**Four-outlet power distribution unit for server racks, wired in permanently**

**Who needs it and why**
- Data-room operators who run blade chassis and other heavy loads from one UPS and want plain distribution without metering or a network port.
- An electrician wires it once to the UPS terminal panel, which protects the feed at 32 A.

**What it must do**
- Share a 230 V, 32 A single-phase feed among four IEC 60320 C19 outlets, 16 A each.
- An overload or short circuit at one outlet leaves the other three on.
- Each outlet can be switched by hand from the side where the plugs go in. A cord brushing down past it must not switch it off.

**Fit**
- 2U of an EIA-310 rack: at most 88.1 mm high.
- Uses our existing loose brackets, packed with the unit: four M4 screws on a 52 mm square, for a body 437 mm ±0.5 long.
- Some customers mount it with the outlets up, under free space, on the same brackets.
- At least 7.5 m of cord, ready for screw terminals that take up to 10 mm².
- At most 6.5 kg with cord, so that one person can rack it.

**Loads and surroundings**
- Plug pull 60 N. Cord pull 100 N, with under 2 mm of slip.
- Dry rooms, 0 to 45 °C, continuous full load, IP20.
- Live metal at least 3 mm from the case. Earth path at most 0.1 ohm.

**Business**
- 3,000 a year.
- Factory cost at most €150. Special tooling must pay for itself within two years.
- We are a rack-equipment maker with machining, stamping, sheet metal, welding, moulding and finishing in house or at regular suppliers, plus harness assembly and the usual electrical catalogues.

The designer's answer:

**What the feed and the rack settle**

The feed gives 230 × 32 = 7,360 VA. Four outlets at 16 A could ask for 64 A, so the 32 A protection at the UPS must guard the cord, and my job is to keep one bad load from taking down the rest. That means one 16 A breaker per outlet. Thermal breakers trip earlier as the rack warms up. I take hydraulic-magnetic ones, whose trip current hardly follows the air temperature. They have a toggle handle, so they are also the hand switch.

Could it be 1U? The breaker case is 63.5 mm high, so in 1U it must lie down. Four breakers and four 54 mm outlet flanges in a row then take 4 × (63.5 + 54) = 470 mm, and the body is 437. In 2U the breakers stand upright, and each breaker and outlet pair fits a pitch of 94.5 mm. That leaves 8.25 mm between an outlet flange and the 24 mm wide handle guard beside it. The cord enters at one end of the same face, and each breaker sits next to its outlet.

**The cord takes half the mass**

I choose 8.5 m of 3 × 6 mm² rubber cord. Cold, its loop resistance is 0.0175 × 17 / 6 = 0.050 ohm, which costs 1.6 V and 51 W at 32 A. A 10 mm² cord would run cooler, but its extra copper alone weighs 12 mm² × 8.5 m × 8.96 g/cm³ = 0.9 kg. That brings 5.7 kg to 6.6 kg, over the 6.5 kg limit, before any extra rubber. A 4 mm² cord would lose 76 W. So 6 mm² it is, with ferrules for the UPS terminals.

A split nylon bush grips the sheath. It snaps into a 22.2 mm hole with flats 19.6 mm apart, which stop it twisting.

**A case that opens where the nuts are**

The breaker studs point away from the outlet face and end 25 mm short of the opposite wall. In a tray with a flat lid, no straight driver would reach those nuts. I therefore split the case the other way. The chassis is the outlet face with two end walls, and the cover is one U of top, blank front and bottom. With the cover off, every terminal in the loom faces the fitter.

Both are 1.5 mm steel. An M3 countersink over a 4.1 mm hole is 1.1 mm deep, and I want that under three quarters of the sheet, so 1.5 mm is about the thinnest that works. Ten flush screws go into clinch nuts in 15 mm flanges.

At 3,000 a year, dies for parts this large are hard to pay back in two years, so both are turret-punched and folded, then powder coated. The cover's legs are about as long as its web is wide, which calls for a gooseneck punch. I leave 0.4 mm between cover and flanges. Two 0.07 mm coats take 0.14 of it and the bends get the rest.

The chassis is galvanised because its earth points are masked from the powder and need their zinc. The cover's earth point is a copper-plated weld stud, so its sheet is coated all over and can be plain DC01.

The M4 bracket squares are centred 43.7 mm from the underside and the same from the blank front. Turned with its outlets up, the unit sits at the same height on the same brackets.

**Sharing out 32 A**

Line side: the four upper breaker studs stand in a row, so a flat tinned copper rail, 12 × 2 mm, joins them directly. Separate leads would need another insulated terminal block. The cord feeds the rail at one end, so the next hole may see all 32 A. The section there is (12 − 6) × 2 = 12 mm², or 2.7 A/mm² against my limit of 3.5.

Neutral side: looping from outlet to outlet would put up to 32 A through the first push-on receptacle, which is rated 20 A. Each outlet gets its own 2.5 mm² lead from a neutral rail instead. This is a 2 mm copper angle on two 25 mm standoff insulators, with three M5 clinch nuts facing the open front. One takes the cord and the other two take a pair of lugs each, back to back. Beside a clinch hole the 15 mm strip still has (15 − 6.4) × 2 = 17.2 mm², or 1.9 A/mm².

The earth rail is built the same way but sits on two studs in the end wall, with toothed washers on the masked zinc. The cord's earth core lies directly on its copper foot. One lead runs to each earth contact and a fifth bonds the cover, long enough to lay the cover aside. The earth core is the slackest of the three at the bush, so it parts last.

At this volume the rails are laser-cut, then tinned. Only the two angles are bent.

**Keeping cords off the handles**

With the breaker on, its handle points up and its tip stands 12.9 mm out of the face. A small steel hood above it reaches 22 mm and is open below for a finger. At 13 mm it would cover the tip by only 0.1 mm, and a cord bends in by more than that. The hood's edge is 31 mm above the breaker's middle, the tip 8.6 mm above it and the case's lower edge 43.7 mm below it. A cord pulled tight from edge to edge therefore passes the tip at 22 × (43.7 + 8.6) / (43.7 + 31) = 15.4 mm, which is 2.5 mm clear.

The cheeks reach 8.4 mm below the top of the raised handle, so a cord drawn across lies on them and not on the handle. They stand 20 mm apart. The handle's top is 11.4 mm above the middle, which leaves 31 − 11.4 = 19.6 mm under the roof. A fingertip about 13 mm thick gets in over the handle and draws it down. A roof at 19 mm would leave only 7.6 mm.

The hood's foot turns down from the roof, so its screw is driven from the front, under the roof. The foot sits under the head of the breaker's upper screw, and two 3 mm pegs in 3.6 mm holes stop it turning more than about 3°. There are 12,000 of these a year, so I plan a progressive die, provided it pays back in two years. It forms the pegs in the same strip.

**Bought parts**

Outlets, breakers, insulators, bush, cord, lugs and receptacles are all catalogue items, and the outlets come approved. The outlet goes in from outside, so its flange takes the push of a plug. Two M3 screws with lock nuts take the pull, 30 N each at 60 N.

**Order of assembly**

1. Press nuts and studs into the chassis, then coat it. Press the clinch nuts into the two angle rails.
2. Fit the insulators, neutral rail and earth rail while the case is empty, because their feet are tightened along its length.
3. Snap in the bush with the cord and tighten the earth core.
4. Fit outlets from outside, breakers from inside, then the guards.
5. Bolt on the line rail and load lugs, push on the twelve receptacles, and bolt the neutral and earth leads from the front.
6. Connect the cover's bonding lead, slide the cover on and screw it down. Crimp the ferrules, test, then coil the cord.

**Check against the brief**

- Four C19 outlets, 16 A each, on a 32 A feed: met. Each has its own breaker, switched from the plug side. That a short at one outlet leaves the UPS protection closed is to be tested with the UPS.
- Cords brushing past: met by the sum above for a cord pulled tight. One pushed in from below meets the handle's underside and presses it towards on. One worked in between roof and handle could still switch off a server. The hood is to be tested with a cord and with a finger on the raised handle. If a cord gets in, the hood must reach further out.
- Height 88.1 mm: 87.4 plus two coats is 87.54. That leaves 0.56 mm for the scatter of two bends, which I put at 0.15 mm each, or 0.3 mm. A case of 87.9 mm would have only 0.06 mm in hand, and some units would come out too high. The height is to be proved on the first batch.
- Length 437 ±0.5 mm: 437.14 nominal with powder. That leaves 0.36 mm for the scatter of two bends, to be proved on the first batch. The bracket pattern is met: four M4 clinch nuts on a 52 mm square in each end wall.
- Outlets up: the brackets fit, but the body is then 89 mm high, with hoods that stand 22 mm above it. It takes more than 2U. Gravity also acts differently on the breakers' moving cores, so their trip current in this position is to be tested.
- Cord 7.5 m: met, 8.5 m, and its 6 mm² ferrules fit terminals that take up to 10 mm². Mass 6.5 kg: 5.7 kg without the brackets. That leaves 0.8 kg for the pair, which has yet to be weighed.
- Plug pull, and cord pull with slip: to be tested.
- 0 to 45 °C: I estimate 6 W lost in the case, over 0.17 m² of steel. At 6 W/m²K that is about 6 K of rise, so there are no vents. The rise is to be tested, and so is the cord's own at 32 A in 45 °C air, uncoiled. At 51 / 8.5 = 6 W per metre its cores may pass the 60 °C of ordinary rubber, so the rubber's grade must be settled before release.
- IP20: met. No opening into the case admits the 12 mm test finger: the corner reliefs are 3.2 mm and the outlets' blade slots 3.1 mm wide.
- Live metal 3 mm from the case: met with every lug clamped in its planned direction. The closest place in air is then 4.9 mm, from the neutral rail's top edge to the lid. The cord's line or neutral lug turned straight up would come too close, so the direction of both is checked before the cover goes on.
- Earth path 0.1 ohm: the cord core gives 25 milliohm and the longest lead about 3. The joints are to be tested.
- Cost, and the payback of the guard's die: not costed. Parts, labour and the die have to be added up against €150 and two years before release. Punched and folded cases, laser-cut rails, catalogue parts and a die only for the guard all serve it.

Trade-offs I accept: plugs are held by friction alone, and replacing the unit means isolating the feed and using tools.

design.py (build123d, millimetres) builds the pieces and their assembly, and ends with product, the parts list, where each made piece names the folder of its shop programs. Its other words: bodies: what moves as one, the first standing still; joins: how the copies of a body hold; joints: a tree, each at 0 in the pose drawn; holds_by: the pair that keeps a setting, or hand, or load; cables: drawn only; order: each copy with the way it comes from, and how far; show: about six seconds of the product at work; yearly: how many are made in a year; spec: the ratings, loads, sizes and flows of such a product; tools: tool points with their payload.

FILE: design.py
"""Hardwired basic 2U rack power distribution unit: 230 V, 32 A, four C19 outlets, each behind a 16 A breaker."""
from math import cos, radians, sin

from build123d import *


# Case: blank front toward -y, outlet face toward +y, cord at the +x end
LENGTH, DEPTH, HEIGHT = 437, 88.9, 87.4  # with its powder and the scatter of its bends it stays under the 88.1 of EIA-310 2U
SHEET, BEND_R = 1.5, 1.2
COVER_LENGTH = 433
PLAY = 0.4  # between cover and chassis flanges, for two coats of powder and the scatter of the bends
FLANGE, RELIEF, MITRE_GAP = 15, 3.2, 0.5
END, FACE, MID = LENGTH / 2, DEPTH / 2, HEIGHT / 2
WALL, PANEL = END - SHEET, FACE - SHEET  # inside of an end wall and of the outlet face
CHASSIS_H, CHASSIS_D = HEIGHT - 2 * (SHEET + PLAY), DEPTH - SHEET - PLAY
SCREW_INSET, SCREW_PITCH, END_SCREW_Y = 7.5, 185, -5
CASE_SCREWS = [(i * SCREW_PITCH, FACE - SCREW_INSET) for i in (-1, 0, 1)] + [(i * (END - SCREW_INSET), END_SCREW_Y) for i in (-1, 1)]
BRACKET_SQUARE = 52  # four M4 in each end wall take the loose bracket for a 19-inch EIA-310 rack, 2U
BRACKET_Y = MID - FACE  # as far from the blank front as from the bottom, so that the outlets may also face up
BRACKET_HOLES = [(BRACKET_Y + i * BRACKET_SQUARE / 2, MID + j * BRACKET_SQUARE / 2) for i in (-1, 1) for j in (-1, 1)]
EARTH_STUD_ZS, INSULATOR_ZS = (25, 40), (60, 75)  # flush studs in the cord end's wall
COVER_STUD_X, COVER_STUD_Z = 115, 28

# Fasteners
M3, M4, M5 = 3, 4, 5
M3_CLEAR, M5_CLEAR, M3_HEAD, M3_SINK, M3_LENGTH = 3.6, 5.3, 5.6, 6.3, 8
CASE_SCREW_L, CASE_HOLE, OUTLET_SCREW_L = 6, 4.1, 10
SINK_DEPTH = (M3_SINK - M3) / 2
CLINCH_M3, CLINCH_M4, CLINCH_M5 = 4.2, 5.4, 6.4
STUD_L, EARTH_STUD_L, WASHER_T = 10, 15, 0.6
WELD_STUD_L, WELD_FLANGE_D, WELD_FLANGE_T = 12, 11, 1.5

# Insulated crimp terminals: rings to DIN 46237, receptacles to DIN 46245
CORD_LUG, WIRE_LUG = (1, 5.6, 15), (0.8, 3.9, 14)  # for 6 and 2.5 mm2: thickness, barrel, reach
LUG_NECK, SLEEVE_WALL, SLEEVE_PAST, RECEPTACLE_L, CRIMP_L = 9, 0.5, 6, 7.5, 7

# Outlet face
BRANCHES, BRANCH_PITCH, FIRST_BREAKER, CORD_X = 4, 94.5, 147, 190.5
BREAKER_XS = [FIRST_BREAKER - i * BRANCH_PITCH for i in range(BRANCHES)]
OUTLET_XS = [x - BRANCH_PITCH / 2 for x in BREAKER_XS]
BUSH_HEAD, BUSH_OUT = 25, 8
BUSH_HOLE, BUSH_FLATS, BUSH_IN, BUSH_NECK = 22.2, 19.6, 12, 1.8

# Screw-flange outlet to IEC 60320 C19: boss 28 x 20, blades 6 x 2, line and neutral 13 apart, earth 8 below
RIM_W, RIM_H, RIM_T, RIM_R, OUTLET_SCREWS, OUTLET_HOLE = 54, 34, 3, 8.5, 45, 3.5
BOSS, GROOVE = (28, 20, 4), (34.5, 26.5, 4)  # width, height, corner radius
SHELL, CAP, CUTOUT = (36.85, 28.85, 5), (26, 18, 1), (37.5, 29.5, 3)
GROOVE_DEPTH, SHELL_DEPTH, CAP_DEPTH, TAB_DEPTH = 20.5, 19.8, 23.3, 32
POLE_PITCH, EARTH_OFFSET, SLOT_W, SLOT_H, FUNNEL = 13, 8, 7.2, 3.1, 1.8
POLES = [Location((-POLE_PITCH / 2, EARTH_OFFSET / 2), 180), Pos(POLE_PITCH / 2, EARTH_OFFSET / 2), Pos(0, -EARTH_OFFSET / 2)]  # line, neutral, earth
LEAF_SETBACK, LEAF_L, LEAF_GAP = 6, 14, 1.6  # live metal lies over 5 of creepage behind the face
TAB_W, TAB_T, TAB_X, DETENT_D, DETENT_AT = 6.3, 0.8, 4.5, 1.65, 4.5  # quick-connect tab to IEC 61210

# Breaker and its guard
BREAKER_W, BREAKER_SCREWS, NOSE_H, NOSE_OUT, WINDOW_PLAY = 19, 52.4, 33, 2, 0.8
BREAKER_H, BREAKER_D, STUD_PITCH, SHOULDER, STUD_ROOT, BREAKER_STUD_L = 63.5, 47, 49, 3, 5, 14
HANDLE_W, HANDLE_L, DRUM_R, PIVOT, THROW = 10, 20, 11, -5, 60
GUARD_T, GUARD_R, GUARD_W, GUARD_OUT, GUARD_ROOF, GUARD_CHEEK, CHEEK_R = 2, 1, 24, 22, 33, 30, 4  # a fingertip fits between roof and handle
FOOT_W, FOOT_L, FOOT_R = 18, 10, 1
FOOT_RISE, CHEEK_FROM = 3.5, 5.5  # the relief between foot and cheeks
PEG_D, PEG_H, PEG_PITCH = 3, 1, 12  # half-sheared pegs keep the guard from turning on its screw

# Rails: line on the breakers' studs; neutral and earth are angles on the end wall, with their terminals toward the open front
RAIL_T, RAIL_R, RAIL_W, RAIL_HOLE, PAD_W, PAD_R, INSULATOR_L = 2, 2, 12, 6, 15, 2, 25
NEUTRAL_RAIL = WALL - WASHER_T - INSULATOR_L, -28, INSULATOR_ZS, [(179, 73.5), (167, 46), (167, 58)]  # foot's x, face's y, studs, terminals
EARTH_RAIL = WALL - WASHER_T, -16, EARTH_STUD_ZS, [(196, 13), (196, 37), (196, 25)]

# Loom of 2.5 mm2 leads behind the breakers: a lane for each outlet, neutral above earth
LOOM_Y, LANE, LOOM_TIE, LEAD_BEND = -20, 3.9, 20, 15

# Cord: 3 x 6 mm2, 8.5 m, tied in an oval coil
CORD_D, CORE_D, WIRE_D = 14, 5, 3.6
COIL, COIL_A, COIL_B = Location((426, 4, 0), (0, 0, 30)), 175, 122
STRANDS, LAPS, LAP_POINTS, BUNDLE_R, BUNDLE_SPREAD, FIRST_TWIST, TIE_D = 8, 7.6, 12, 18.5, 0.45, -30, 2
TIE_ANGLES = -135, 105
TIE_R = BUNDLE_R + (CORD_D + TIE_D) / 2
BUNDLE_Z = TIE_R + TIE_D / 2
CORD_LEAD = [(CORD_X, FACE + BUSH_OUT, MID), (194, 68, 45), (207, 90, 46), (235, 114, 44), (272, 133, 37), (322, 151, 28), (360, 159, 22), (410, 169, 20), (478, 182, 24), (530, 173, 39),
             (568, 120, 58), (582, 60, 60), (583, 10, 60), (570, -48, 60), (531, -108, 54), (482, -141, 41), (430, -156, 26)]  # from the bush, over the coil to the near tie
CORD_TAIL = [(621, 30, 19), (605, -28, 9), (560, -90, 7), (495, -136, 7), (429, -159, 7), (372, -164, 7)]
SHEATH_END, CORD_END = Vector(CORD_X, FACE - BUSH_IN - 5, MID), Vector(297, -153, CORD_D / 2)
FERRULE_D, FERRULE_L, SLEEVE_D, SLEEVE_L, SLEEVE_DEPTH = 3.9, 20, 7.4, 8, 6
FERRULES = [((214, -146, 14), (-3, -1, 2)), ((218, -136, 15), (-3, -1, 2)), ((220, -125, 10), (-3, -1, 3))]  # blue, earth, brown: mouth, heading

UP, DOWN = (Align.CENTER, Align.CENTER, Align.MIN), (Align.CENTER, Align.CENTER, Align.MAX)
FRONT, REAR, LEFT, RIGHT, ABOVE, BELOW = (0, -1, 0), (0, 1, 0), (-1, 0, 0), (1, 0, 0), (0, 0, 1), (0, 0, -1)


def on_face(x, up=0, out=0):
    """On the outlet face: y up, z outward."""
    return Plane((x, FACE + out, MID + up), x_dir=(-1, 0, 0), z_dir=(0, 1, 0)).location


def on_wall(z, inward=0, y=0, side=1):
    """Inside an end wall: x toward the outlet face, z inward."""
    return Plane((side * (WALL - inward), y, z), x_dir=(0, 1, 0), z_dir=(-side, 0, 0)).location


def on_lid(x, y, side, inward=0):
    """On the top (side 1) or the bottom (-1) of the cover: z outward."""
    return Plane((x, y, MID + side * (MID - inward)), x_dir=(1, 0, 0), z_dir=(0, 0, side)).location


def on_stud(x, side, above=0):
    """On the shoulder of a breaker's line (side 1) or load (-1) stud: z along the stud."""
    return Plane.XZ.location * Pos(x, MID + side * STUD_PITCH / 2, BREAKER_D + SHOULDER - PANEL + above)


def on_cover(above=0):
    """At the cover's bonding stud: x away from the cord, z inward."""
    return Plane((COVER_STUD_X, above - PANEL, COVER_STUD_Z), x_dir=(-1, 0, 0), z_dir=(0, 1, 0)).location


def on_rail(foot_x, face_y, studs, terminals):
    """At each terminal of an angle rail: x away from the cord, z toward the front."""
    return [Plane((x, face_y, z), x_dir=(-1, 0, 0), z_dir=(0, -1, 0)).location for x, z in terminals]


def make_chassis():
    front = FACE - CHASSIS_D
    with BuildPart() as chassis:
        with Locations((0, FACE - CHASSIS_D / 2, MID)):
            Box(LENGTH, CHASSIS_D, CHASSIS_H)
        fillet(chassis.edges(), BEND_R + SHEET)
        offset(amount=-SHEET, mode=Mode.SUBTRACT)
        with Locations((0, -FLANGE, MID)):  # open at top, front and bottom, but for the flanges
            Box(LENGTH - 2 * FLANGE, DEPTH, HEIGHT, mode=Mode.SUBTRACT)
        for z in (MID - CHASSIS_H / 2, MID + CHASSIS_H / 2):
            with BuildSketch(Plane.XY.offset(z)):  # corner reliefs and mitres
                with Locations(*[(i * END, y) for i in (-1, 1) for y in (front, FACE)]):
                    Rectangle(2 * RELIEF, 2 * RELIEF)
                with Locations((0, front)):
                    Rectangle(LENGTH, 2 * RELIEF)
                with Locations(*[Location((i * END, FACE), 45 * i) for i in (-1, 1)]):
                    Rectangle(4 * FLANGE, MITRE_GAP)
            extrude(amount=RELIEF, both=True, mode=Mode.SUBTRACT)
        with BuildSketch(Plane(on_face(0))):
            with Locations((-CORD_X, 0)):  # the flats keep the cord from twisting
                Circle(BUSH_HOLE / 2)
                Rectangle(BUSH_HOLE, BUSH_FLATS, mode=Mode.INTERSECT)
            with Locations(*[(-x, 0) for x in OUTLET_XS]):
                RectangleRounded(*CUTOUT)
                with GridLocations(OUTLET_SCREWS, 0, 2, 1):
                    Circle(M3_CLEAR / 2)
            with Locations(*[(-x, 0) for x in BREAKER_XS]):
                Rectangle(BREAKER_W + WINDOW_PLAY, NOSE_H + WINDOW_PLAY)
                with GridLocations(0, BREAKER_SCREWS, 1, 2):
                    Circle(M3_CLEAR / 2)
                with Locations(*[(i * PEG_PITCH / 2, BREAKER_SCREWS / 2) for i in (-1, 1)]):  # under the guard's foot
                    Circle(M3_CLEAR / 2)
        extrude(amount=-SHEET, mode=Mode.SUBTRACT)
        with Locations(*[on_lid(x, y, side, SHEET) for x, y in CASE_SCREWS for side in (-1, 1)]):
            Hole(CLINCH_M3 / 2, 2 * SHEET)
        with Locations(*[on_wall(z, 0, y, side) for y, z in BRACKET_HOLES for side in (-1, 1)]):
            Hole(CLINCH_M4 / 2, SHEET)
        with Locations(*[on_wall(z) for z in EARTH_STUD_ZS + INSULATOR_ZS]):
            Hole(M5 / 2, SHEET)
    return chassis.part


def make_cover():
    with BuildPart() as cover:
        with BuildSketch(Plane.YZ) as section:
            with Locations((0, MID)):
                Rectangle(DEPTH, HEIGHT)
            with Locations((SHEET, MID)):
                Rectangle(DEPTH, HEIGHT - 2 * SHEET, mode=Mode.SUBTRACT)
            outer, inner = section.vertices().group_by(Axis.X)[:2]
            fillet(outer, BEND_R + SHEET)
            fillet(inner, BEND_R)
        extrude(amount=COVER_LENGTH / 2, both=True)
        with Locations(*[on_lid(x, y, side) for x, y in CASE_SCREWS for side in (-1, 1)]):
            CounterSinkHole(CASE_HOLE / 2, M3_SINK / 2, SHEET, 90)
    return cover.part


def make_contact():
    """One pole of the bought outlet: two leaves that a blade spreads, and a tab with its detent hole."""
    with BuildPart() as contact:
        with BuildSketch(Plane.YZ.offset(TAB_X)) as leaves:
            with Locations(*[(i * (LEAF_GAP + TAB_T) / 2, RIM_T - LEAF_SETBACK) for i in (-1, 1)]):
                Rectangle(TAB_T, LEAF_L, align=(Align.CENTER, Align.MAX))
            chamfer(leaves.vertices().group_by(Axis.Y)[-1].sort_by(Axis.X)[1:3], 0.5)
        extrude(amount=-TAB_X - TAB_W / 2)
        with BuildSketch(Plane.YZ.offset(TAB_X)) as tab:
            with Locations((0, -TAB_DEPTH)):
                Rectangle(TAB_W, TAB_DEPTH + RIM_T - LEAF_SETBACK, align=(Align.CENTER, Align.MIN))
            chamfer(tab.vertices().group_by(Axis.Y)[0], 0.8)
            with Locations((0, DETENT_AT - TAB_DEPTH)):
                Circle(DETENT_D / 2, mode=Mode.SUBTRACT)
        extrude(amount=TAB_T / 2, both=True)
    return contact.part


def make_outlet_housing():
    """The bought outlet, with its origin behind the flange. Flange, shell and boss are one moulding."""
    contact = make_contact()
    with BuildPart() as housing:
        with BuildSketch():
            RectangleRounded(RIM_W, RIM_H, RIM_R)
        extrude(amount=RIM_T, taper=2)
        fillet(housing.edges().group_by(Axis.Z)[-1], 0.6)
        for outline, depth in ((SHELL, SHELL_DEPTH), (CAP, CAP_DEPTH)):
            with BuildSketch():
                RectangleRounded(*outline)
            extrude(amount=-depth)
        with BuildSketch(Plane.XY.offset(RIM_T)):  # room for the plug's shroud
            RectangleRounded(*GROOVE)
            RectangleRounded(*BOSS, mode=Mode.SUBTRACT)
        extrude(amount=-GROOVE_DEPTH, mode=Mode.SUBTRACT)
        chamfer(housing.faces().group_by(Axis.Z)[-1].sort_by(SortBy.AREA)[0].edges(), 0.5)
        for start, depth, taper in ((RIM_T, FUNNEL, 10), (RIM_T - FUNNEL, GROOVE_DEPTH, 0)):  # blade slots, funnelled
            with BuildSketch(Plane.XY.offset(start)):
                with Locations(*POLES):
                    Rectangle(SLOT_W, SLOT_H)
            extrude(amount=-depth, taper=taper, mode=Mode.SUBTRACT)
        with Locations(*POLES):
            add(contact, mode=Mode.SUBTRACT)
        with Locations(*[(i * OUTLET_SCREWS / 2, 0, RIM_T) for i in (-1, 1)]):
            CounterSinkHole(OUTLET_HOLE / 2, M3_SINK / 2, RIM_T, 90)
    return housing.part


def make_guard():
    """Origin on the outlet face at the breaker's middle."""
    outer = GUARD_R + GUARD_T
    with BuildPart() as guard:
        with BuildSketch(Plane.XY.offset(CHEEK_FROM)) as hood:
            with Locations((0, GUARD_ROOF)):
                Rectangle(GUARD_W, GUARD_CHEEK, align=(Align.CENTER, Align.MAX))
            fillet(hood.vertices().group_by(Axis.Y)[-1], outer)
            with Locations((0, GUARD_ROOF - GUARD_T)):
                RectangleRounded(GUARD_W - 2 * GUARD_T, 2 * GUARD_CHEEK, GUARD_R, align=(Align.CENTER, Align.MAX), mode=Mode.SUBTRACT)
        extrude(amount=GUARD_OUT - CHEEK_FROM)
        fillet(guard.edges().filter_by(Axis.X).group_by(Axis.Y)[0].group_by(Axis.Z)[-1], CHEEK_R)
        with BuildSketch(Plane.YZ) as foot:
            with Locations((GUARD_ROOF, 0)):  # turned down from the roof
                Rectangle(FOOT_L + GUARD_T, FOOT_RISE, align=(Align.MAX, Align.MIN))
            fillet(foot.vertices().group_by(Axis.X)[-1].sort_by(Axis.Y)[0], outer)
            with Locations((GUARD_ROOF - GUARD_T, GUARD_T)):
                RectangleRounded(2 * FOOT_L, 2 * FOOT_RISE, GUARD_R, align=(Align.MAX, Align.MIN), mode=Mode.SUBTRACT)
        extrude(amount=FOOT_W / 2, both=True)
        with Locations((0, GUARD_ROOF - GUARD_T / 2, FOOT_RISE)):
            Box(GUARD_W - 2 * outer, GUARD_T, CHEEK_FROM - FOOT_RISE, align=UP)
        fillet(guard.edges().filter_by(Axis.Z).group_by(Axis.Z)[0], FOOT_R)
        with Locations((0, BREAKER_SCREWS / 2, GUARD_T)):
            Hole(M3_CLEAR / 2, GUARD_T)
            with GridLocations(PEG_PITCH, 0, 2, 1):
                Cylinder(PEG_D / 2, GUARD_T + PEG_H, align=DOWN)
                Hole(PEG_D / 2, PEG_H)
    return guard.part


def make_line_rail():
    with BuildPart() as rail:
        with BuildSketch():
            SlotCenterToCenter((BRANCHES - 1) * BRANCH_PITCH, RAIL_W)
            with GridLocations(BRANCH_PITCH, 0, BRANCHES, 1):
                Circle(RAIL_HOLE / 2, mode=Mode.SUBTRACT)
        extrude(amount=RAIL_T)
    return rail.part


def make_angle_rail(foot_x, face_y, studs, terminals):
    """A foot on two studs, and a pad bent from it with a clinch nut at each terminal."""
    low, high, (pad_x, _) = studs[0] - RAIL_W / 2, studs[1] + RAIL_W / 2, terminals[-1]
    with BuildPart() as rail:
        with BuildSketch(Plane.XY.offset(low)):
            with BuildLine():
                x, y = foot_x - RAIL_T / 2, face_y + RAIL_T / 2
                FilletPolyline((x, RAIL_W / 2), (x, y), (pad_x, y), radius=RAIL_R + RAIL_T / 2)
            trace(line_width=RAIL_T)
        extrude(amount=high - low)
        with BuildSketch(Plane.XZ.offset(-face_y)):
            with Locations((pad_x, high)):
                RectangleRounded(PAD_W, high - min(z for _, z in terminals) + PAD_W / 2, PAD_R, align=(Align.CENTER, Align.MAX))
        extrude(amount=-RAIL_T)
        with Locations(*on_rail(foot_x, face_y, studs, terminals)):
            Hole(CLINCH_M5 / 2, RAIL_T)
        with Locations(*[on_wall(z, WALL - foot_x) for z in studs]):
            Hole(RAIL_HOLE / 2, RAIL_T)
    return rail.part


def make_neutral_rail():
    return make_angle_rail(*NEUTRAL_RAIL)


def make_earth_rail():
    return make_angle_rail(*EARTH_RAIL)


def make_breaker():
    """Origin on the outlet face; the case lies behind the sheet and its nose comes through."""
    with BuildPart() as case:
        with Locations((0, 0, -SHEET)):
            Box(BREAKER_W, BREAKER_H, BREAKER_D, align=DOWN)
            Box(BREAKER_W, NOSE_H, SHEET + NOSE_OUT, align=UP)
            with GridLocations(0, BREAKER_SCREWS, 1, 2):
                Hole(M3 / 2, M3_LENGTH)
        chamfer(case.edges().group_by(Axis.Z)[-1], 0.5)
        with Locations(Location((0, 0, PIVOT), (0, 90, 0))):
            Cylinder(DRUM_R + 0.3, HANDLE_W + 0.6, mode=Mode.SUBTRACT)
            Cylinder(1.55, BREAKER_W - 3, mode=Mode.SUBTRACT)
        with Locations(*[(0, i * STUD_PITCH / 2, -SHEET - BREAKER_D) for i in (-1, 1)]):
            Cylinder(M5 / 2, STUD_ROOT, align=UP, mode=Mode.SUBTRACT)
    return case.part


def make_breaker_stud():
    with BuildPart() as stud:
        with BuildSketch():
            RegularPolygon(4.5, 6, major_radius=False)
        extrude(amount=-SHOULDER)
        with Locations((0, 0, -SHOULDER - STUD_ROOT)):
            Cylinder(M5 / 2, BREAKER_STUD_L + STUD_ROOT, align=UP)
    return stud.part


def make_breaker_handle():
    """Origin at the pivot; drawn on, with the lever up."""
    with BuildPart() as handle:
        with BuildSketch(Plane.YZ) as side:
            Rectangle(4.5, HANDLE_L, align=(Align.CENTER, Align.MIN), rotation=-THROW / 2)
            fillet(side.vertices().sort_by_distance((0, 0))[2:], 1.5)
            Circle(DRUM_R)
        extrude(amount=HANDLE_W / 2, both=True)
        Cylinder(1.5, BREAKER_W - 3.4, rotation=(0, 90, 0))
        with Locations((0, -0.5, DRUM_R)):  # flag window below the lever
            Box(4.5, 4.5, 5, mode=Mode.SUBTRACT)
    return handle.part


def make_bush():
    with BuildPart() as bush:
        Cylinder(BUSH_HOLE / 2 - 0.1, BUSH_NECK, align=DOWN)
        with Locations((0, 0, -BUSH_IN)):  # snaps behind the sheet
            Cone(BUSH_HOLE / 2 - 0.9, BUSH_HOLE / 2 + 0.5, BUSH_IN - BUSH_NECK, align=UP)
        Box(BUSH_HEAD, BUSH_FLATS - 0.2, 2 * BUSH_IN, mode=Mode.INTERSECT)
        Cylinder(BUSH_HEAD / 2, BUSH_OUT, align=UP)
        fillet(bush.edges().group_by(Axis.Z)[-1], 2)
        Hole(CORD_D / 2)
        with Locations((0, 0, -BUSH_IN / 2), (0, 0, BUSH_OUT / 3)):  # ridges that bite into the sheath
            Torus(CORD_D / 2 + 0.2, 1.2)
        Box(BUSH_HEAD, 0.3, BUSH_IN, align=DOWN, mode=Mode.SUBTRACT)  # split between the halves
    return bush.part


def make_standoff():
    with BuildPart() as standoff:
        with BuildSketch():
            RegularPolygon(5, 6, major_radius=False)
        extrude(amount=INSULATOR_L)
        with Locations((0, 0, 0), (0, 0, INSULATOR_L)):
            Cylinder(M5 / 2, 2 * STUD_L, mode=Mode.SUBTRACT)
    return standoff.part


def make_lug(thickness, barrel, reach):
    with BuildPart() as lug:
        with BuildSketch():
            Circle(5)
            Rectangle(LUG_NECK + 1, barrel, align=(Align.MIN, Align.CENTER))
            Circle(M5_CLEAR / 2, mode=Mode.SUBTRACT)
        extrude(amount=thickness)
        with BuildSketch(Plane.YZ.offset(LUG_NECK)):
            with Locations((0, barrel / 2 + SLEEVE_WALL)):
                Circle(barrel / 2)
                Circle(barrel / 2 - thickness, mode=Mode.SUBTRACT)
        extrude(amount=reach - LUG_NECK)
    return lug.part

def make_lug_sleeve(barrel, reach):
    with BuildPart() as sleeve:
        with BuildSketch(Plane.YZ.offset(LUG_NECK + 1)):
            with Locations((0, barrel / 2 + SLEEVE_WALL)):
                Circle(barrel / 2 + SLEEVE_WALL)
                Circle(barrel / 2, mode=Mode.SUBTRACT)
        extrude(amount=reach + SLEEVE_PAST - LUG_NECK - 1)
    return sleeve.part


def make_receptacle():  # origin at the tab's end
    thickness, barrel, _ = WIRE_LUG
    with BuildPart() as receptacle:
        with BuildSketch(Plane.XY.offset(-1)):
            RectangleRounded(2.6, TAB_W + 1.2, 0.8)
        extrude(amount=RECEPTACLE_L + 1)
        Box(TAB_T - 0.08, TAB_W, RECEPTACLE_L, align=UP, mode=Mode.SUBTRACT)  # its rolled springs grip the tab
        with Locations(Location((TAB_T / 2, 0, DETENT_AT), (0, -90, 0))):  # the dimple that latches in the tab's hole
            Cone(DETENT_D / 2, 0.3, TAB_T / 2, align=UP)
        with BuildSketch(Plane.XY.offset(-1)):
            Circle(barrel / 2)
            Circle(barrel / 2 - thickness, mode=Mode.SUBTRACT)
        extrude(amount=1 - CRIMP_L)
    return receptacle.part

def make_receptacle_sleeve():
    _, barrel, _ = WIRE_LUG
    with BuildPart() as sleeve:
        with BuildSketch(Plane.XY.offset(-2)):
            RectangleRounded(5, TAB_W + 3, 1.2)
        extrude(amount=RECEPTACLE_L + 3)
        Cylinder(barrel / 2 + SLEEVE_WALL, CRIMP_L + SLEEVE_PAST, align=DOWN)
        with BuildSketch(Plane.XY.offset(-1)):
            RectangleRounded(3.2, TAB_W + 1.2, 0.8)
        extrude(amount=RECEPTACLE_L + 2, mode=Mode.SUBTRACT)
        Cylinder(barrel / 2, CRIMP_L + SLEEVE_PAST, align=DOWN, mode=Mode.SUBTRACT)
    return sleeve.part


def make_ferrule():
    with BuildPart() as ferrule:
        with BuildSketch(Plane.XY.offset(SLEEVE_DEPTH)):
            Circle(FERRULE_D / 2)
            Circle(FERRULE_D / 2 - 0.25, mode=Mode.SUBTRACT)
        extrude(amount=FERRULE_L - SLEEVE_DEPTH)
    return ferrule.part


def make_ferrule_collar():
    with BuildPart() as collar:
        Cylinder(SLEEVE_D / 2, SLEEVE_L, align=UP)
        chamfer(collar.edges().group_by(Axis.Z)[-1], 1.3)
        Cylinder(CORE_D / 2, SLEEVE_DEPTH, align=UP, mode=Mode.SUBTRACT)
        Hole(FERRULE_D / 2)
    return collar.part


def make_screw(countersunk, length):
    top = 0 if countersunk else 2.4
    with BuildPart() as screw:
        if countersunk:
            Cone(M3 / 2, M3_SINK / 2, SINK_DEPTH, align=DOWN)
            Cylinder(M3_HEAD / 2, SINK_DEPTH, align=DOWN, mode=Mode.INTERSECT)
        else:
            Cylinder(M3_HEAD / 2, top, align=UP)
            fillet(screw.edges().group_by(Axis.Z)[-1], 1.2)
        Cylinder(M3 / 2, length, align=DOWN)
        with BuildSketch(Plane.XY.offset(top)):  # cross recess
            Rectangle(3, 0.7)
            Rectangle(0.7, 3)
        extrude(amount=-1, mode=Mode.SUBTRACT)
    return screw.part


def make_clinch_nut(thread, shank, body, height):
    with BuildPart() as nut:
        Cylinder(body / 2, height, align=UP)
        Cylinder(shank / 2, 0.9, align=DOWN)
        Hole(thread / 2)
    return nut.part


def make_stud(length):
    with BuildPart() as stud:
        Cylinder(M5 / 2, length, align=UP)
        chamfer(stud.edges().group_by(Axis.Z)[-1], 0.6)
    return stud.part


def make_weld_stud():  # its wide flange is the lug's seat
    with BuildPart() as stud:
        add(make_stud(WELD_STUD_L))
        Cylinder(WELD_FLANGE_D / 2, WELD_FLANGE_T, align=UP)
    return stud.part


def make_hexagon(bolt):  # M5 nut or bolt
    with BuildPart() as hexagon:
        with BuildSketch():
            RegularPolygon(4, 6, major_radius=False)
        extrude(amount=3.5 if bolt else 4.7)
        if bolt:
            Cylinder(M5 / 2, STUD_L, align=DOWN)
        else:
            Hole(M5 / 2)
    return hexagon.part


def make_lock_nut():  # M3
    with BuildPart() as nut:
        with BuildSketch():
            RegularPolygon(2.75, 6, major_radius=False, rotation=30)
        extrude(amount=2.4)
        Cylinder(2.6, 4, align=UP)
        Hole(M3 / 2)
    return nut.part


def make_washer():
    with BuildPart() as washer:
        with BuildSketch():
            Circle(5)
            Circle(M5_CLEAR / 2, mode=Mode.SUBTRACT)
            with PolarLocations(5, 10):
                Rectangle(2, 0.8, mode=Mode.SUBTRACT)
        extrude(amount=WASHER_T)
    return washer.part


def coil_point(angle, out=0, up=0):
    a = radians(angle)
    oval = Vector(COIL_A * cos(a), COIL_B * sin(a), BUNDLE_Z + up)
    return (COIL * Pos(oval + Vector(COIL_B * cos(a), COIL_A * sin(a)).normalized() * out)).position


def strand_point(lap):
    """The cord runs clockwise from the near tie, moves on by one strand each lap, and spreads between the ties."""
    angle, twist = TIE_ANGLES[0] - 360 * lap, radians(FIRST_TWIST - 360 * lap / STRANDS)
    slack = min(cos(radians(angle)) ** 2, *[1 - cos(radians(angle - tie)) for tie in TIE_ANGLES])
    return coil_point(angle, BUNDLE_R * (1 + BUNDLE_SPREAD * slack) * cos(twist), BUNDLE_R * sin(twist))


def cable(d, finish, start, points, end):
    """From a list of places with their headings to another, smoothly through the points between."""
    path = [Vector(p) for p in (start[-1][0], *points, end[0][0])]
    between = [(b, (c - b).normalized() + (b - a).normalized()) for a, b, c in zip(path, path[1:], path[2:])]
    return {"d": d, "finish": finish, "through": [["case", tuple(p), tuple(Vector(way).normalized())] for p, way in (*start, *between, *end)]}


def twist_tie(angle):
    """Once round the bundle, with its ends crossed on top."""
    loop = [coil_point(angle + turn / 360, TIE_R * sin(radians(turn)), TIE_R * cos(radians(turn))) for turn in range(-30, 391, 30)]
    return cable(TIE_D, "black plastic", [(loop[0], loop[1] - loop[0])], loop[1:-1], [(loop[-1], loop[-1] - loop[-2])])


def at_lug(place, size, way=-1):
    """A wire's run through a lug's sleeve and barrel, heading in (-1) or out (1)."""
    _, barrel, reach = size
    return [((place * Pos(x, 0, barrel / 2 + SLEEVE_WALL)).position, place.x_axis.direction * way) for x in (reach - 1, reach + SLEEVE_PAST)][::way]


def in_receptacle(place):
    return [((place * Pos(0, 0, -z)).position, REAR) for z in (CRIMP_L + SLEEVE_PAST, CRIMP_L - 1)]


def in_ferrule(mouth, way):
    return [(Vector(mouth) + Vector(way).normalized() * (SLEEVE_DEPTH - 0.5), way)]


def loom_lead(finish, n, row, lug, points, tab):
    """From a rail along lane n of the upper (1) or lower (-1) row, to its outlet."""
    lane = [((x, LOOM_Y - n * LANE, MID + row * LANE / 2), LEFT) for x in (OUTLET_XS[0] + LOOM_TIE, tab.position.X + LEAD_BEND)]
    return cable(WIRE_D, finish, at_lug(lug, WIRE_LUG, 1), points, lane + in_receptacle(tab))


def loom_tie(n):
    """Round the lanes that reach outlet n."""
    x, rear, front, r = OUTLET_XS[n] + LOOM_TIE, LOOM_Y - n * LANE, LOOM_Y - (BRANCHES - 1) * LANE, LANE + 0.6
    loop = [((x, rear, MID + r), FRONT), ((x, front, MID + r), FRONT), ((x, front - r, MID), BELOW),
            ((x, front, MID - r), REAR), ((x, rear, MID - r), REAR), ((x, rear + r, MID), ABOVE)]
    return cable(1.2, "white plastic", loop, [], loop[:1])


def back_to_back(terminals):
    """Two lugs on each terminal; the barrel of the lower one hangs over the rail's edge."""
    return [place * Pos(0, 0, WIRE_LUG[0]) * Rot(turn, 0, 0) for turn in (180, 0) for place in terminals]


# Places of lugs, receptacles and washers
NEUTRAL_TERMINALS, EARTH_TERMINALS = on_rail(*NEUTRAL_RAIL), on_rail(*EARTH_RAIL)
EARTH_FEET = [on_wall(z, WASHER_T + RAIL_T) for z in EARTH_STUD_ZS]
NEUTRAL_FEET = [on_wall(z, WASHER_T + INSULATOR_L + RAIL_T) for z in INSULATOR_ZS]
LINE_LUG, NEUTRAL_LUG, EARTH_LUG = CORD_LUGS = on_stud(FIRST_BREAKER, 1, RAIL_T) * Rot(0, 0, -65), NEUTRAL_TERMINALS[0] * Rot(0, 0, 90), EARTH_FEET[1]
LOAD_LUGS = [on_stud(x, -1) * Rot(0, 0, 180) for x in BREAKER_XS]
NEUTRAL_LUGS, EARTH_LUGS = back_to_back(NEUTRAL_TERMINALS[1:]), back_to_back(EARTH_TERMINALS[1:])
BOND_LUG, COVER_LUG = EARTH_TERMINALS[0], on_cover(WELD_FLANGE_T)
WIRE_LUGS = [*LOAD_LUGS, *NEUTRAL_LUGS, *EARTH_LUGS, BOND_LUG, COVER_LUG]
LINE_TABS, NEUTRAL_TABS, EARTH_TABS = TABS = [[on_face(x) * pole * Pos(TAB_X, 0, -TAB_DEPTH) for x in OUTLET_XS] for pole in POLES]
OVER_CORD, OVER_WIRE = Pos(0, 0, CORD_LUG[0]), Pos(0, 0, WIRE_LUG[0])
LIVE_WASHERS = [*[lug * OVER_WIRE for lug in LOAD_LUGS], LINE_LUG * OVER_CORD, *[on_stud(x, 1, RAIL_T) for x in BREAKER_XS[1:]]]
RAIL_WASHERS = [NEUTRAL_LUG * OVER_CORD, *[lug * OVER_WIRE for lug in (*NEUTRAL_LUGS[2:], BOND_LUG, *EARTH_LUGS[2:])]]
EARTH_WASHERS = [EARTH_FEET[0], EARTH_LUG * OVER_CORD, COVER_LUG * OVER_WIRE]

if __name__ == "__main__":
    contact, housing, guard = make_contact(), make_outlet_housing(), make_guard()
    breaker, handle, breaker_stud = make_breaker(), make_breaker_handle(), make_breaker_stud()
    case_screw, outlet_screw, pan_screw = make_screw(True, CASE_SCREW_L), make_screw(True, OUTLET_SCREW_L), make_screw(False, M3_LENGTH)
    stud, earth_stud, standoff = make_stud(STUD_L), make_stud(EARTH_STUD_L), make_standoff()
    bolt, nut, lock_nut, washer = make_hexagon(True), make_hexagon(False), make_lock_nut(), make_washer()
    m3_nut, m4_nut, m5_nut = make_clinch_nut(M3, CLINCH_M3, 6.3, 1.5), make_clinch_nut(M4, CLINCH_M4, 7.9, 2), make_clinch_nut(M5, CLINCH_M5, 8.7, 2)
    cord_lug, cord_sleeve, wire_lug, wire_sleeve = make_lug(*CORD_LUG), make_lug_sleeve(*CORD_LUG[1:]), make_lug(*WIRE_LUG), make_lug_sleeve(*WIRE_LUG[1:])
    receptacle, receptacle_sleeve, ferrule, collar = make_receptacle(), make_receptacle_sleeve(), make_ferrule(), make_ferrule_collar()
    assembly = Compound(children=[
        Location() * make_chassis(),  # Chassis-1
        Location() * make_cover(),  # Cover-1
        *[on_lid(x, y, side) * case_screw for side in (1, -1) for x, y in CASE_SCREWS],  # Case screw
        *[on_lid(x, y, side, 2 * SHEET + PLAY) * Rot(180, 0, 0) * m3_nut for side in (1, -1) for x, y in CASE_SCREWS],  # Case nut
        *[on_wall(z, 0, y, side) * m4_nut for side in (1, -1) for y, z in BRACKET_HOLES],  # Bracket nut
        *[on_wall(z, -SHEET) * stud for z in INSULATOR_ZS],  # Flush stud
        *[on_wall(z, -SHEET) * earth_stud for z in EARTH_STUD_ZS],  # Earth stud
        on_cover() * make_weld_stud(),  # Cover earth stud-1
        *[on_face(x) * housing for x in OUTLET_XS],  # Outlet housing
        *[on_face(x) * pole * contact for x in OUTLET_XS for pole in POLES],  # Contact
        *[on_face(x + i * OUTLET_SCREWS / 2, 0, RIM_T) * outlet_screw for x in OUTLET_XS for i in (-1, 1)],  # Outlet screw
        *[on_face(x + i * OUTLET_SCREWS / 2, 0, -SHEET) * Rot(180, 0, 0) * lock_nut for x in OUTLET_XS for i in (-1, 1)],  # Outlet nut
        *[on_face(x) * breaker for x in BREAKER_XS],  # Breaker
        *[on_face(x, 0, PIVOT) * handle for x in BREAKER_XS],  # Breaker handle
        *[on_stud(x, side) * breaker_stud for x in BREAKER_XS for side in (1, -1)],  # Breaker terminal
        *[on_face(x) * guard for x in BREAKER_XS],  # Handle guard
        *[on_face(x, i * BREAKER_SCREWS / 2, out) * pan_screw for x in BREAKER_XS for i, out in ((1, GUARD_T), (-1, 0))],  # Breaker screw
        on_stud(sum(BREAKER_XS) / BRANCHES, 1) * make_line_rail(),  # Line rail-1
        Location() * make_neutral_rail(),  # Neutral rail-1
        Location() * make_earth_rail(),  # Earth rail-1
        *[on_wall(z, WASHER_T) * standoff for z in INSULATOR_ZS],  # Standoff insulator
        *[place * washer for place in (*map(on_wall, INSULATOR_ZS), *NEUTRAL_FEET)],  # Insulator washer
        *[place * Pos(0, 0, WASHER_T) * bolt for place in NEUTRAL_FEET],  # Insulator bolt
        *[place * Pos(0, 0, -RAIL_T) * Rot(180, 0, 0) * m5_nut for place in NEUTRAL_TERMINALS + EARTH_TERMINALS],  # Rail nut
        *[place * washer for place in RAIL_WASHERS],  # Rail washer
        *[place * Pos(0, 0, WASHER_T) * bolt for place in RAIL_WASHERS[:3]],  # Neutral bolt
        *[place * Pos(0, 0, WASHER_T) * bolt for place in RAIL_WASHERS[3:]],  # Earth bolt
        *[place * cord_lug for place in CORD_LUGS],  # Cord lug
        *[place * cord_sleeve for place in CORD_LUGS],  # Cord lug sleeve
        *[place * wire_lug for place in WIRE_LUGS],  # Ring lug
        *[place * wire_sleeve for place in WIRE_LUGS],  # Ring lug sleeve
        *[place * receptacle for outlet in zip(*TABS) for place in outlet],  # Wire receptacle
        *[place * receptacle_sleeve for outlet in zip(*TABS) for place in outlet],  # Wire receptacle sleeve
        *[place * washer for place in LIVE_WASHERS],  # Terminal washer
        *[place * Pos(0, 0, WASHER_T) * nut for place in LIVE_WASHERS],  # Terminal nut
        *[place * washer for place in (*EARTH_WASHERS, *map(on_wall, EARTH_STUD_ZS))],  # Earth washer
        *[place * Pos(0, 0, WASHER_T) * nut for place in EARTH_WASHERS],  # Earth nut
        on_face(CORD_X) * make_bush(),  # Strain relief bush-1
        *[Plane(at, z_dir=way).location * ferrule for at, way in FERRULES],  # Ferrule
        *[Plane(at, z_dir=way).location * collar for at, way in FERRULES],  # Ferrule collar
    ])


def copies(name, first, last):
    return [f"{name}-{n}" for n in range(first, last + 1)]


def put(names, way, travel=20):
    return {"put": names, "from": way, "travel": travel}


def thread(d, pitch, start, end, male=False):
    return {"male": male, "d": d, "pitch": pitch, "from": start, "to": end}


def flat_screw(length):
    return {"bought": f"countersunk screw DIN 965 M3x{length}, cross recess", "material": "steel", "finish": "blackened steel",
            "threads": [thread(M3, 0.5, (0, 0, -SINK_DEPTH), (0, 0, -length), True)]}


def crimp_terminal(name, bought, metal, colour, grams):
    return {name: {"bought": bought, "material": metal, "finish": "tin", "grams": grams},
            f"{name} sleeve": {"bought": bought, "material": "PA6 V0", "finish": f"{colour} plastic", "grams": 0.2}}


def put_terminals(name, first, last, way):
    return [put([f"{name}-{n}", f"{name} sleeve-{n}"], way) for n in range(first, last + 1)]


NS = range(1, BRANCHES + 1)
OUTLET = "IEC 60320 C19 appliance outlet, 250 V 16 A, approved, UL94 V-0, screw flange 54 x 34, 6.3 tabs"
BREAKER = "hydraulic-magnetic circuit breaker, 1 pole, 250 V 16 A, toggle handle, M5 studs"
FERRULE = "insulated wire ferrule 6 mm2, DIN 46228-4"
WASHER = {"bought": "toothed lock washer DIN 6798 A M5", "material": "spring steel", "finish": "zinc steel"}
RAIL_NUTS = {"Neutral rail": copies("Rail nut", 1, 3), "Earth rail": copies("Rail nut", 4, 6)}
BROWN, BLUE, GREEN_YELLOW = "#7a4a32 plastic", "#8fb2d6 plastic", "#b9c427 plastic"

product = {
    "name": "Hardwired basic 2U rack PDU, 230 V 32 A, four C19 outlets",
    "yearly": 3000,
    "pieces": {
        "Chassis": {"folder": "chassis", "material": "galvanised steel DX51D", "finish": "black paint"},  # its masked earth points keep their zinc
        "Cover": {"folder": "cover", "material": "steel DC01", "finish": "black paint"},  # powder, as on chassis and guards
        "Handle guard": {"folder": "handle_guard", "material": "steel DC01", "finish": "black paint"},
        "Line rail": {"folder": "line_rail", "material": "copper", "finish": "tin"},
        "Neutral rail": {"folder": "neutral_rail", "material": "copper", "finish": "tin"},
        "Earth rail": {"folder": "earth_rail", "material": "copper", "finish": "tin"},
        "Outlet housing": {"bought": OUTLET, "material": "PA6-GF30 V0", "finish": "#38383b plastic", "grams": 20},
        "Contact": {"bought": OUTLET, "material": "brass", "finish": "tin", "grams": 2},
        "Breaker": {"bought": BREAKER, "material": "PBT-GF30 V0", "finish": "#2c2c2f plastic", "grams": 85,  # its M3 threads are brass inserts
                    "threads": [thread(M3, 0.5, (0, i * BREAKER_SCREWS / 2, -SHEET), (0, i * BREAKER_SCREWS / 2, -SHEET - M3_LENGTH)) for i in (-1, 1)]},
        "Breaker handle": {"bought": BREAKER, "material": "PBT-GF30 V0", "finish": "black plastic", "grams": 5},
        "Breaker terminal": {"bought": BREAKER, "material": "brass", "finish": "brass", "grams": 5, "threads": [thread(M5, 0.8, (0, 0, 0), (0, 0, BREAKER_STUD_L - SHOULDER), True)]},
        "Standoff insulator": {"bought": "standoff insulator M5 x 25, female-female, brass inserts, 600 V", "material": "PA6-GF30 V0", "finish": "#a5281e plastic", "grams": 6,
                               "threads": [thread(M5, 0.8, (0, 0, 0), (0, 0, STUD_L)), thread(M5, 0.8, (0, 0, INSULATOR_L), (0, 0, INSULATOR_L - STUD_L))]},
        "Strain relief bush": {"bought": f"strain relief bushing, hole {BUSH_HOLE} x {BUSH_FLATS}, round cord {CORD_D}, UL94 V-0", "material": "PA6 V0", "finish": "black plastic", "grams": 5},
        **crimp_terminal("Cord lug", "insulated crimp ring terminal M5, 4-6 mm2, DIN 46237", "copper, tinned", "yellow", 1.4),
        **crimp_terminal("Ring lug", "insulated crimp ring terminal M5, 1.5-2.5 mm2, DIN 46237", "copper, tinned", "blue", 0.8),
        **crimp_terminal("Wire receptacle", "fully insulated push-on receptacle 6.3 x 0.8, latching, crimp 1.5-2.5 mm2, 20 A", "brass", "blue", 1),
        "Ferrule": {"bought": FERRULE, "material": "copper, tinned", "finish": "tin", "grams": 0.3},
        "Ferrule collar": {"bought": FERRULE, "material": "PP", "finish": "#3aa586 plastic", "grams": 0.2},
        "Case screw": flat_screw(CASE_SCREW_L),
        "Outlet screw": flat_screw(OUTLET_SCREW_L),
        "Outlet nut": {"bought": "ISO10511 M3"},
        "Breaker screw": {"bought": "ISO7045 M3x8", "finish": "zinc steel"},
        "Case nut": {"bought": "CLINCH M3"},
        "Bracket nut": {"bought": "CLINCH M4", "finish": "zinc steel"},
        "Rail nut": {"bought": "CLINCH M5"},
        "Flush stud": {"bought": f"STUD M5x{STUD_L}", "finish": "blackened steel"},
        "Earth stud": {"bought": f"STUD M5x{EARTH_STUD_L}", "finish": "blackened steel"},
        "Cover earth stud": {"bought": f"earthing weld stud M5 x {WELD_STUD_L}, wide flange {WELD_FLANGE_D}, steel 4.8, copper plated", "material": "mild steel S235",
                             "finish": "copper plated steel", "grams": 2.7, "threads": [thread(M5, 0.8, (0, 0, 2), (0, 0, WELD_STUD_L), True)]},
        "Insulator bolt": {"bought": "ISO4017 M5x10"},  # holds the rail, and carries no current
        "Neutral bolt": {"bought": "ISO4017 M5x10"},
        "Earth bolt": {"bought": "ISO4017 M5x10"},
        "Terminal nut": {"bought": "ISO4032 M5"},
        "Earth nut": {"bought": "ISO4032 M5"},
        "Terminal washer": WASHER,
        "Earth washer": WASHER,
        "Rail washer": WASHER,
        "Insulator washer": WASHER,
    },
    "bodies": {"case": ["Chassis-1"], **{f"handle {n}": [f"Breaker handle-{n}"] for n in NS}},
    "joins": [
        # self-clinching: the sheet flows into a groove under each head
        *[[name, "Chassis-1", "press"] for name in copies("Case nut", 1, 10) + copies("Bracket nut", 1, 8) + copies("Flush stud", 1, 2) + copies("Earth stud", 1, 2)],
        *[[name, f"{rail}-1", "press"] for rail, names in RAIL_NUTS.items() for name in names],
        ["Cover earth stud-1", "Cover-1", "weld"],  # capacitor discharge
        ["Strain relief bush-1", "Chassis-1", "snap"],
        *[[f"Ferrule collar-{n}", f"Ferrule-{n}", "press"] for n in (1, 2, 3)],  # sold as one, and crimped on its core
        *[[f"Wire receptacle-{n}", f"Contact-{n}", "snap"] for n in range(1, 3 * BRANCHES + 1)],
    ],
    "joints": [{"name": f"breaker {n}", "type": "hinge", "on": "case", "moves": f"handle {n}", "at": (x, FACE + PIVOT, MID), "axis": LEFT, "range": [0, THROW],
                "holds_by": [f"Breaker handle-{n}", f"Breaker-{n}"]} for n, x in zip(NS, BREAKER_XS)],  # held by the toggle inside

    "cables": [  # the cord's sheath and its three cores are one cable, stripped and crimped at both ends
        cable(CORD_D, "black rubber", [(SHEATH_END, REAR)],
              [*CORD_LEAD, *[strand_point(k / LAP_POINTS) for k in range(int(LAPS * LAP_POINTS) + 1)], *CORD_TAIL], [(CORD_END, (-1, 0.1, 0))]),
        *[twist_tie(angle) for angle in TIE_ANGLES],  # wire ties for shipping, which carry no current
        cable(CORE_D, BLUE, [(CORD_END + (0, -2.5, 1.5), LEFT)], [(272, -155, 8), (245, -156, 7)], in_ferrule(*FERRULES[0])),
        cable(CORE_D, GREEN_YELLOW, [(CORD_END + (0, 0, -3), LEFT)], [(272, -153, 3), (245, -148, 6)], in_ferrule(*FERRULES[1])),
        cable(CORE_D, BROWN, [(CORD_END + (0, 2.5, 1.5), LEFT)], [(272, -148, 6), (245, -141, 4)], in_ferrule(*FERRULES[2])),
        cable(CORE_D, BROWN, [(SHEATH_END + (-2.5, 0, -1.5), FRONT)], [(181, 11, 41), (165, -6, 40)], at_lug(LINE_LUG, CORD_LUG)),  # the cores inside
        cable(CORE_D, BLUE, [(SHEATH_END + (0, 0, 3), FRONT)], [(184, 3, 45)], [((NEUTRAL_LUG.position.X, -21, 42.5), FRONT), *at_lug(NEUTRAL_LUG, CORD_LUG)]),
        cable(CORE_D, GREEN_YELLOW, [(SHEATH_END + (2.5, 0, -1.5), FRONT)], [(195, 12, 37), (197, 8, 22), (199, 20, 11), (204, 35, 17), (209, 35, 33)],
              at_lug(EARTH_LUG, CORD_LUG)),  # the slackest core, so it parts last
        cable(WIRE_D, GREEN_YELLOW, at_lug(BOND_LUG, WIRE_LUG, 1), [(158, -27, 11), (135, -36, 9), (80, -38, 7), (66, -38, 7), (56, -38, 17), (66, -39, 27), (80, -39, 28)],
              at_lug(COVER_LUG, WIRE_LUG)),  # bonds the cover, and is long enough to lay it aside
        *[cable(WIRE_D, BROWN, at_lug(lug, WIRE_LUG, 1), [(x + 15, -12, 26), (x + 11, -12, 41)], in_receptacle(tab))
          for x, lug, tab in zip(OUTLET_XS, LOAD_LUGS, LINE_TABS)],  # breaker to outlet
        *[loom_lead(BLUE, n, 1, NEUTRAL_LUGS[n], [], NEUTRAL_TABS[n]) for n in range(BRANCHES)],  # rail to outlet
        *[loom_lead(GREEN_YELLOW, n, -1, EARTH_LUGS[n], [(FIRST_BREAKER, -17 - n * LANE, 38 - 6 * (n % 2))], EARTH_TABS[n]) for n in range(BRANCHES)],
        *[loom_tie(n) for n in range(BRANCHES - 1)],  # nylon ties, which carry no current
    ],
    "order": [
        {"put": ["Chassis-1"]},  # its nuts and studs, and the cover's stud, go in before the powder coat
        *[{"put": [f"Case nut-{n}"], "path": [(0, 0, -20 if n <= 5 else 20), (-20 if x > 0 else 20, 0, 0), (0, -DEPTH, 0)]} for n, (x, y) in enumerate(2 * CASE_SCREWS, 1)],
        *[put([name], LEFT, 15) for name in copies("Bracket nut", 1, 4)], *[put([name], RIGHT, 15) for name in copies("Bracket nut", 5, 8)],
        put(copies("Flush stud", 1, 2) + copies("Earth stud", 1, 2), RIGHT),
        # all that is tightened along the case goes in while the case is empty
        *[{"group": rail, "steps": [{"put": [f"{rail}-1"]}, put(names, REAR)]} for rail, names in RAIL_NUTS.items()],
        put(copies("Insulator washer", 1, 2), LEFT), put(copies("Standoff insulator", 1, 2), LEFT), put(["@Neutral rail"], LEFT, 60),
        put(copies("Insulator washer", 3, 4), LEFT), put(copies("Insulator bolt", 1, 2), LEFT),
        put(copies("Earth washer", 4, 5), LEFT), put(["@Earth rail"], LEFT, 80), put(["Strain relief bush-1"], REAR),
        *put_terminals("Cord lug", 3, 3, LEFT), put(copies("Earth washer", 1, 2), LEFT), put(copies("Earth nut", 1, 2), LEFT),
        *[put([f"Outlet housing-{n}", *copies("Contact", 3 * n - 2, 3 * n)], REAR, 40) for n in NS],
        put(copies("Outlet screw", 1, 8), REAR), {"put": copies("Outlet nut", 1, 8), "path": [(0, -50, 0), (FLANGE, 0, 0), (0, -50, 0)]},
        *[put([f"Breaker-{n}", f"Breaker handle-{n}", *copies("Breaker terminal", 2 * n - 1, 2 * n)], FRONT, 110) for n in NS],
        put(copies("Handle guard", 1, 4), REAR), put(copies("Breaker screw", 1, 8), REAR, 40),
        put(["Line rail-1"], FRONT, 50), *put_terminals("Cord lug", 1, 2, FRONT), *put_terminals("Ring lug", 1, 4, FRONT),
        put(copies("Terminal washer", 1, 8), FRONT), put(copies("Terminal nut", 1, 8), FRONT),
        *put_terminals("Wire receptacle", 1, 3 * BRANCHES, FRONT), *put_terminals("Ring lug", 5, 13, FRONT),
        put(copies("Rail washer", 1, 6), FRONT), put(copies("Neutral bolt", 1, 3) + copies("Earth bolt", 1, 3), FRONT),
        {"group": "cover", "steps": [{"put": ["Cover-1"]}, put(["Cover earth stud-1"], REAR, 90), *put_terminals("Ring lug", 14, 14, REAR),
                                     put(["Earth washer-3"], REAR), put(["Earth nut-3"], REAR)]},
        put(["@cover"], FRONT, 100),
        put(copies("Case screw", 1, 5), ABOVE), put(copies("Case screw", 6, 10), BELOW),
        *[put([f"Ferrule-{n}", f"Ferrule collar-{n}"], way) for n, (at, way) in enumerate(FERRULES, 1)],
    ],
    "show": [*[{"move": {f"breaker {n}": THROW}, "seconds": 0.7} for n in NS], *[{"move": {f"breaker {n}": 0}, "seconds": 0.7} for n in NS]],
    "spec": {
        "volts": 230, "watts": 7360, "ip": 20, "celsius": [0, 45], "size": [LENGTH, None, HEIGHT],  # watts passed on; about 6 stay in the case
        "grams": 5700,  # 2.8 kg of it is cord and leads
        "loads": [{"on": "Outlet housing-1", "newtons": 60, "way": REAR}, {"on": "Strain relief bush-1", "newtons": 100, "way": REAR}],
        "mates": [["Outlet housing-1", "C19"], ["Chassis-1", f"holes {BRACKET_SQUARE}"]],
        "swap": {"pull": REAR, "grip": "Chassis-1", "tools": True},
        "amps": {"Line rail-1": 32, "Neutral rail-1": 32, "Contact-1": 16, "Contact-2": 16},
        "live": {"Line rail-1": 230, "Neutral rail-1": 230, **{f"Contact-{3 * n - k}": 230 for n in NS for k in (1, 2)}},
    },
}
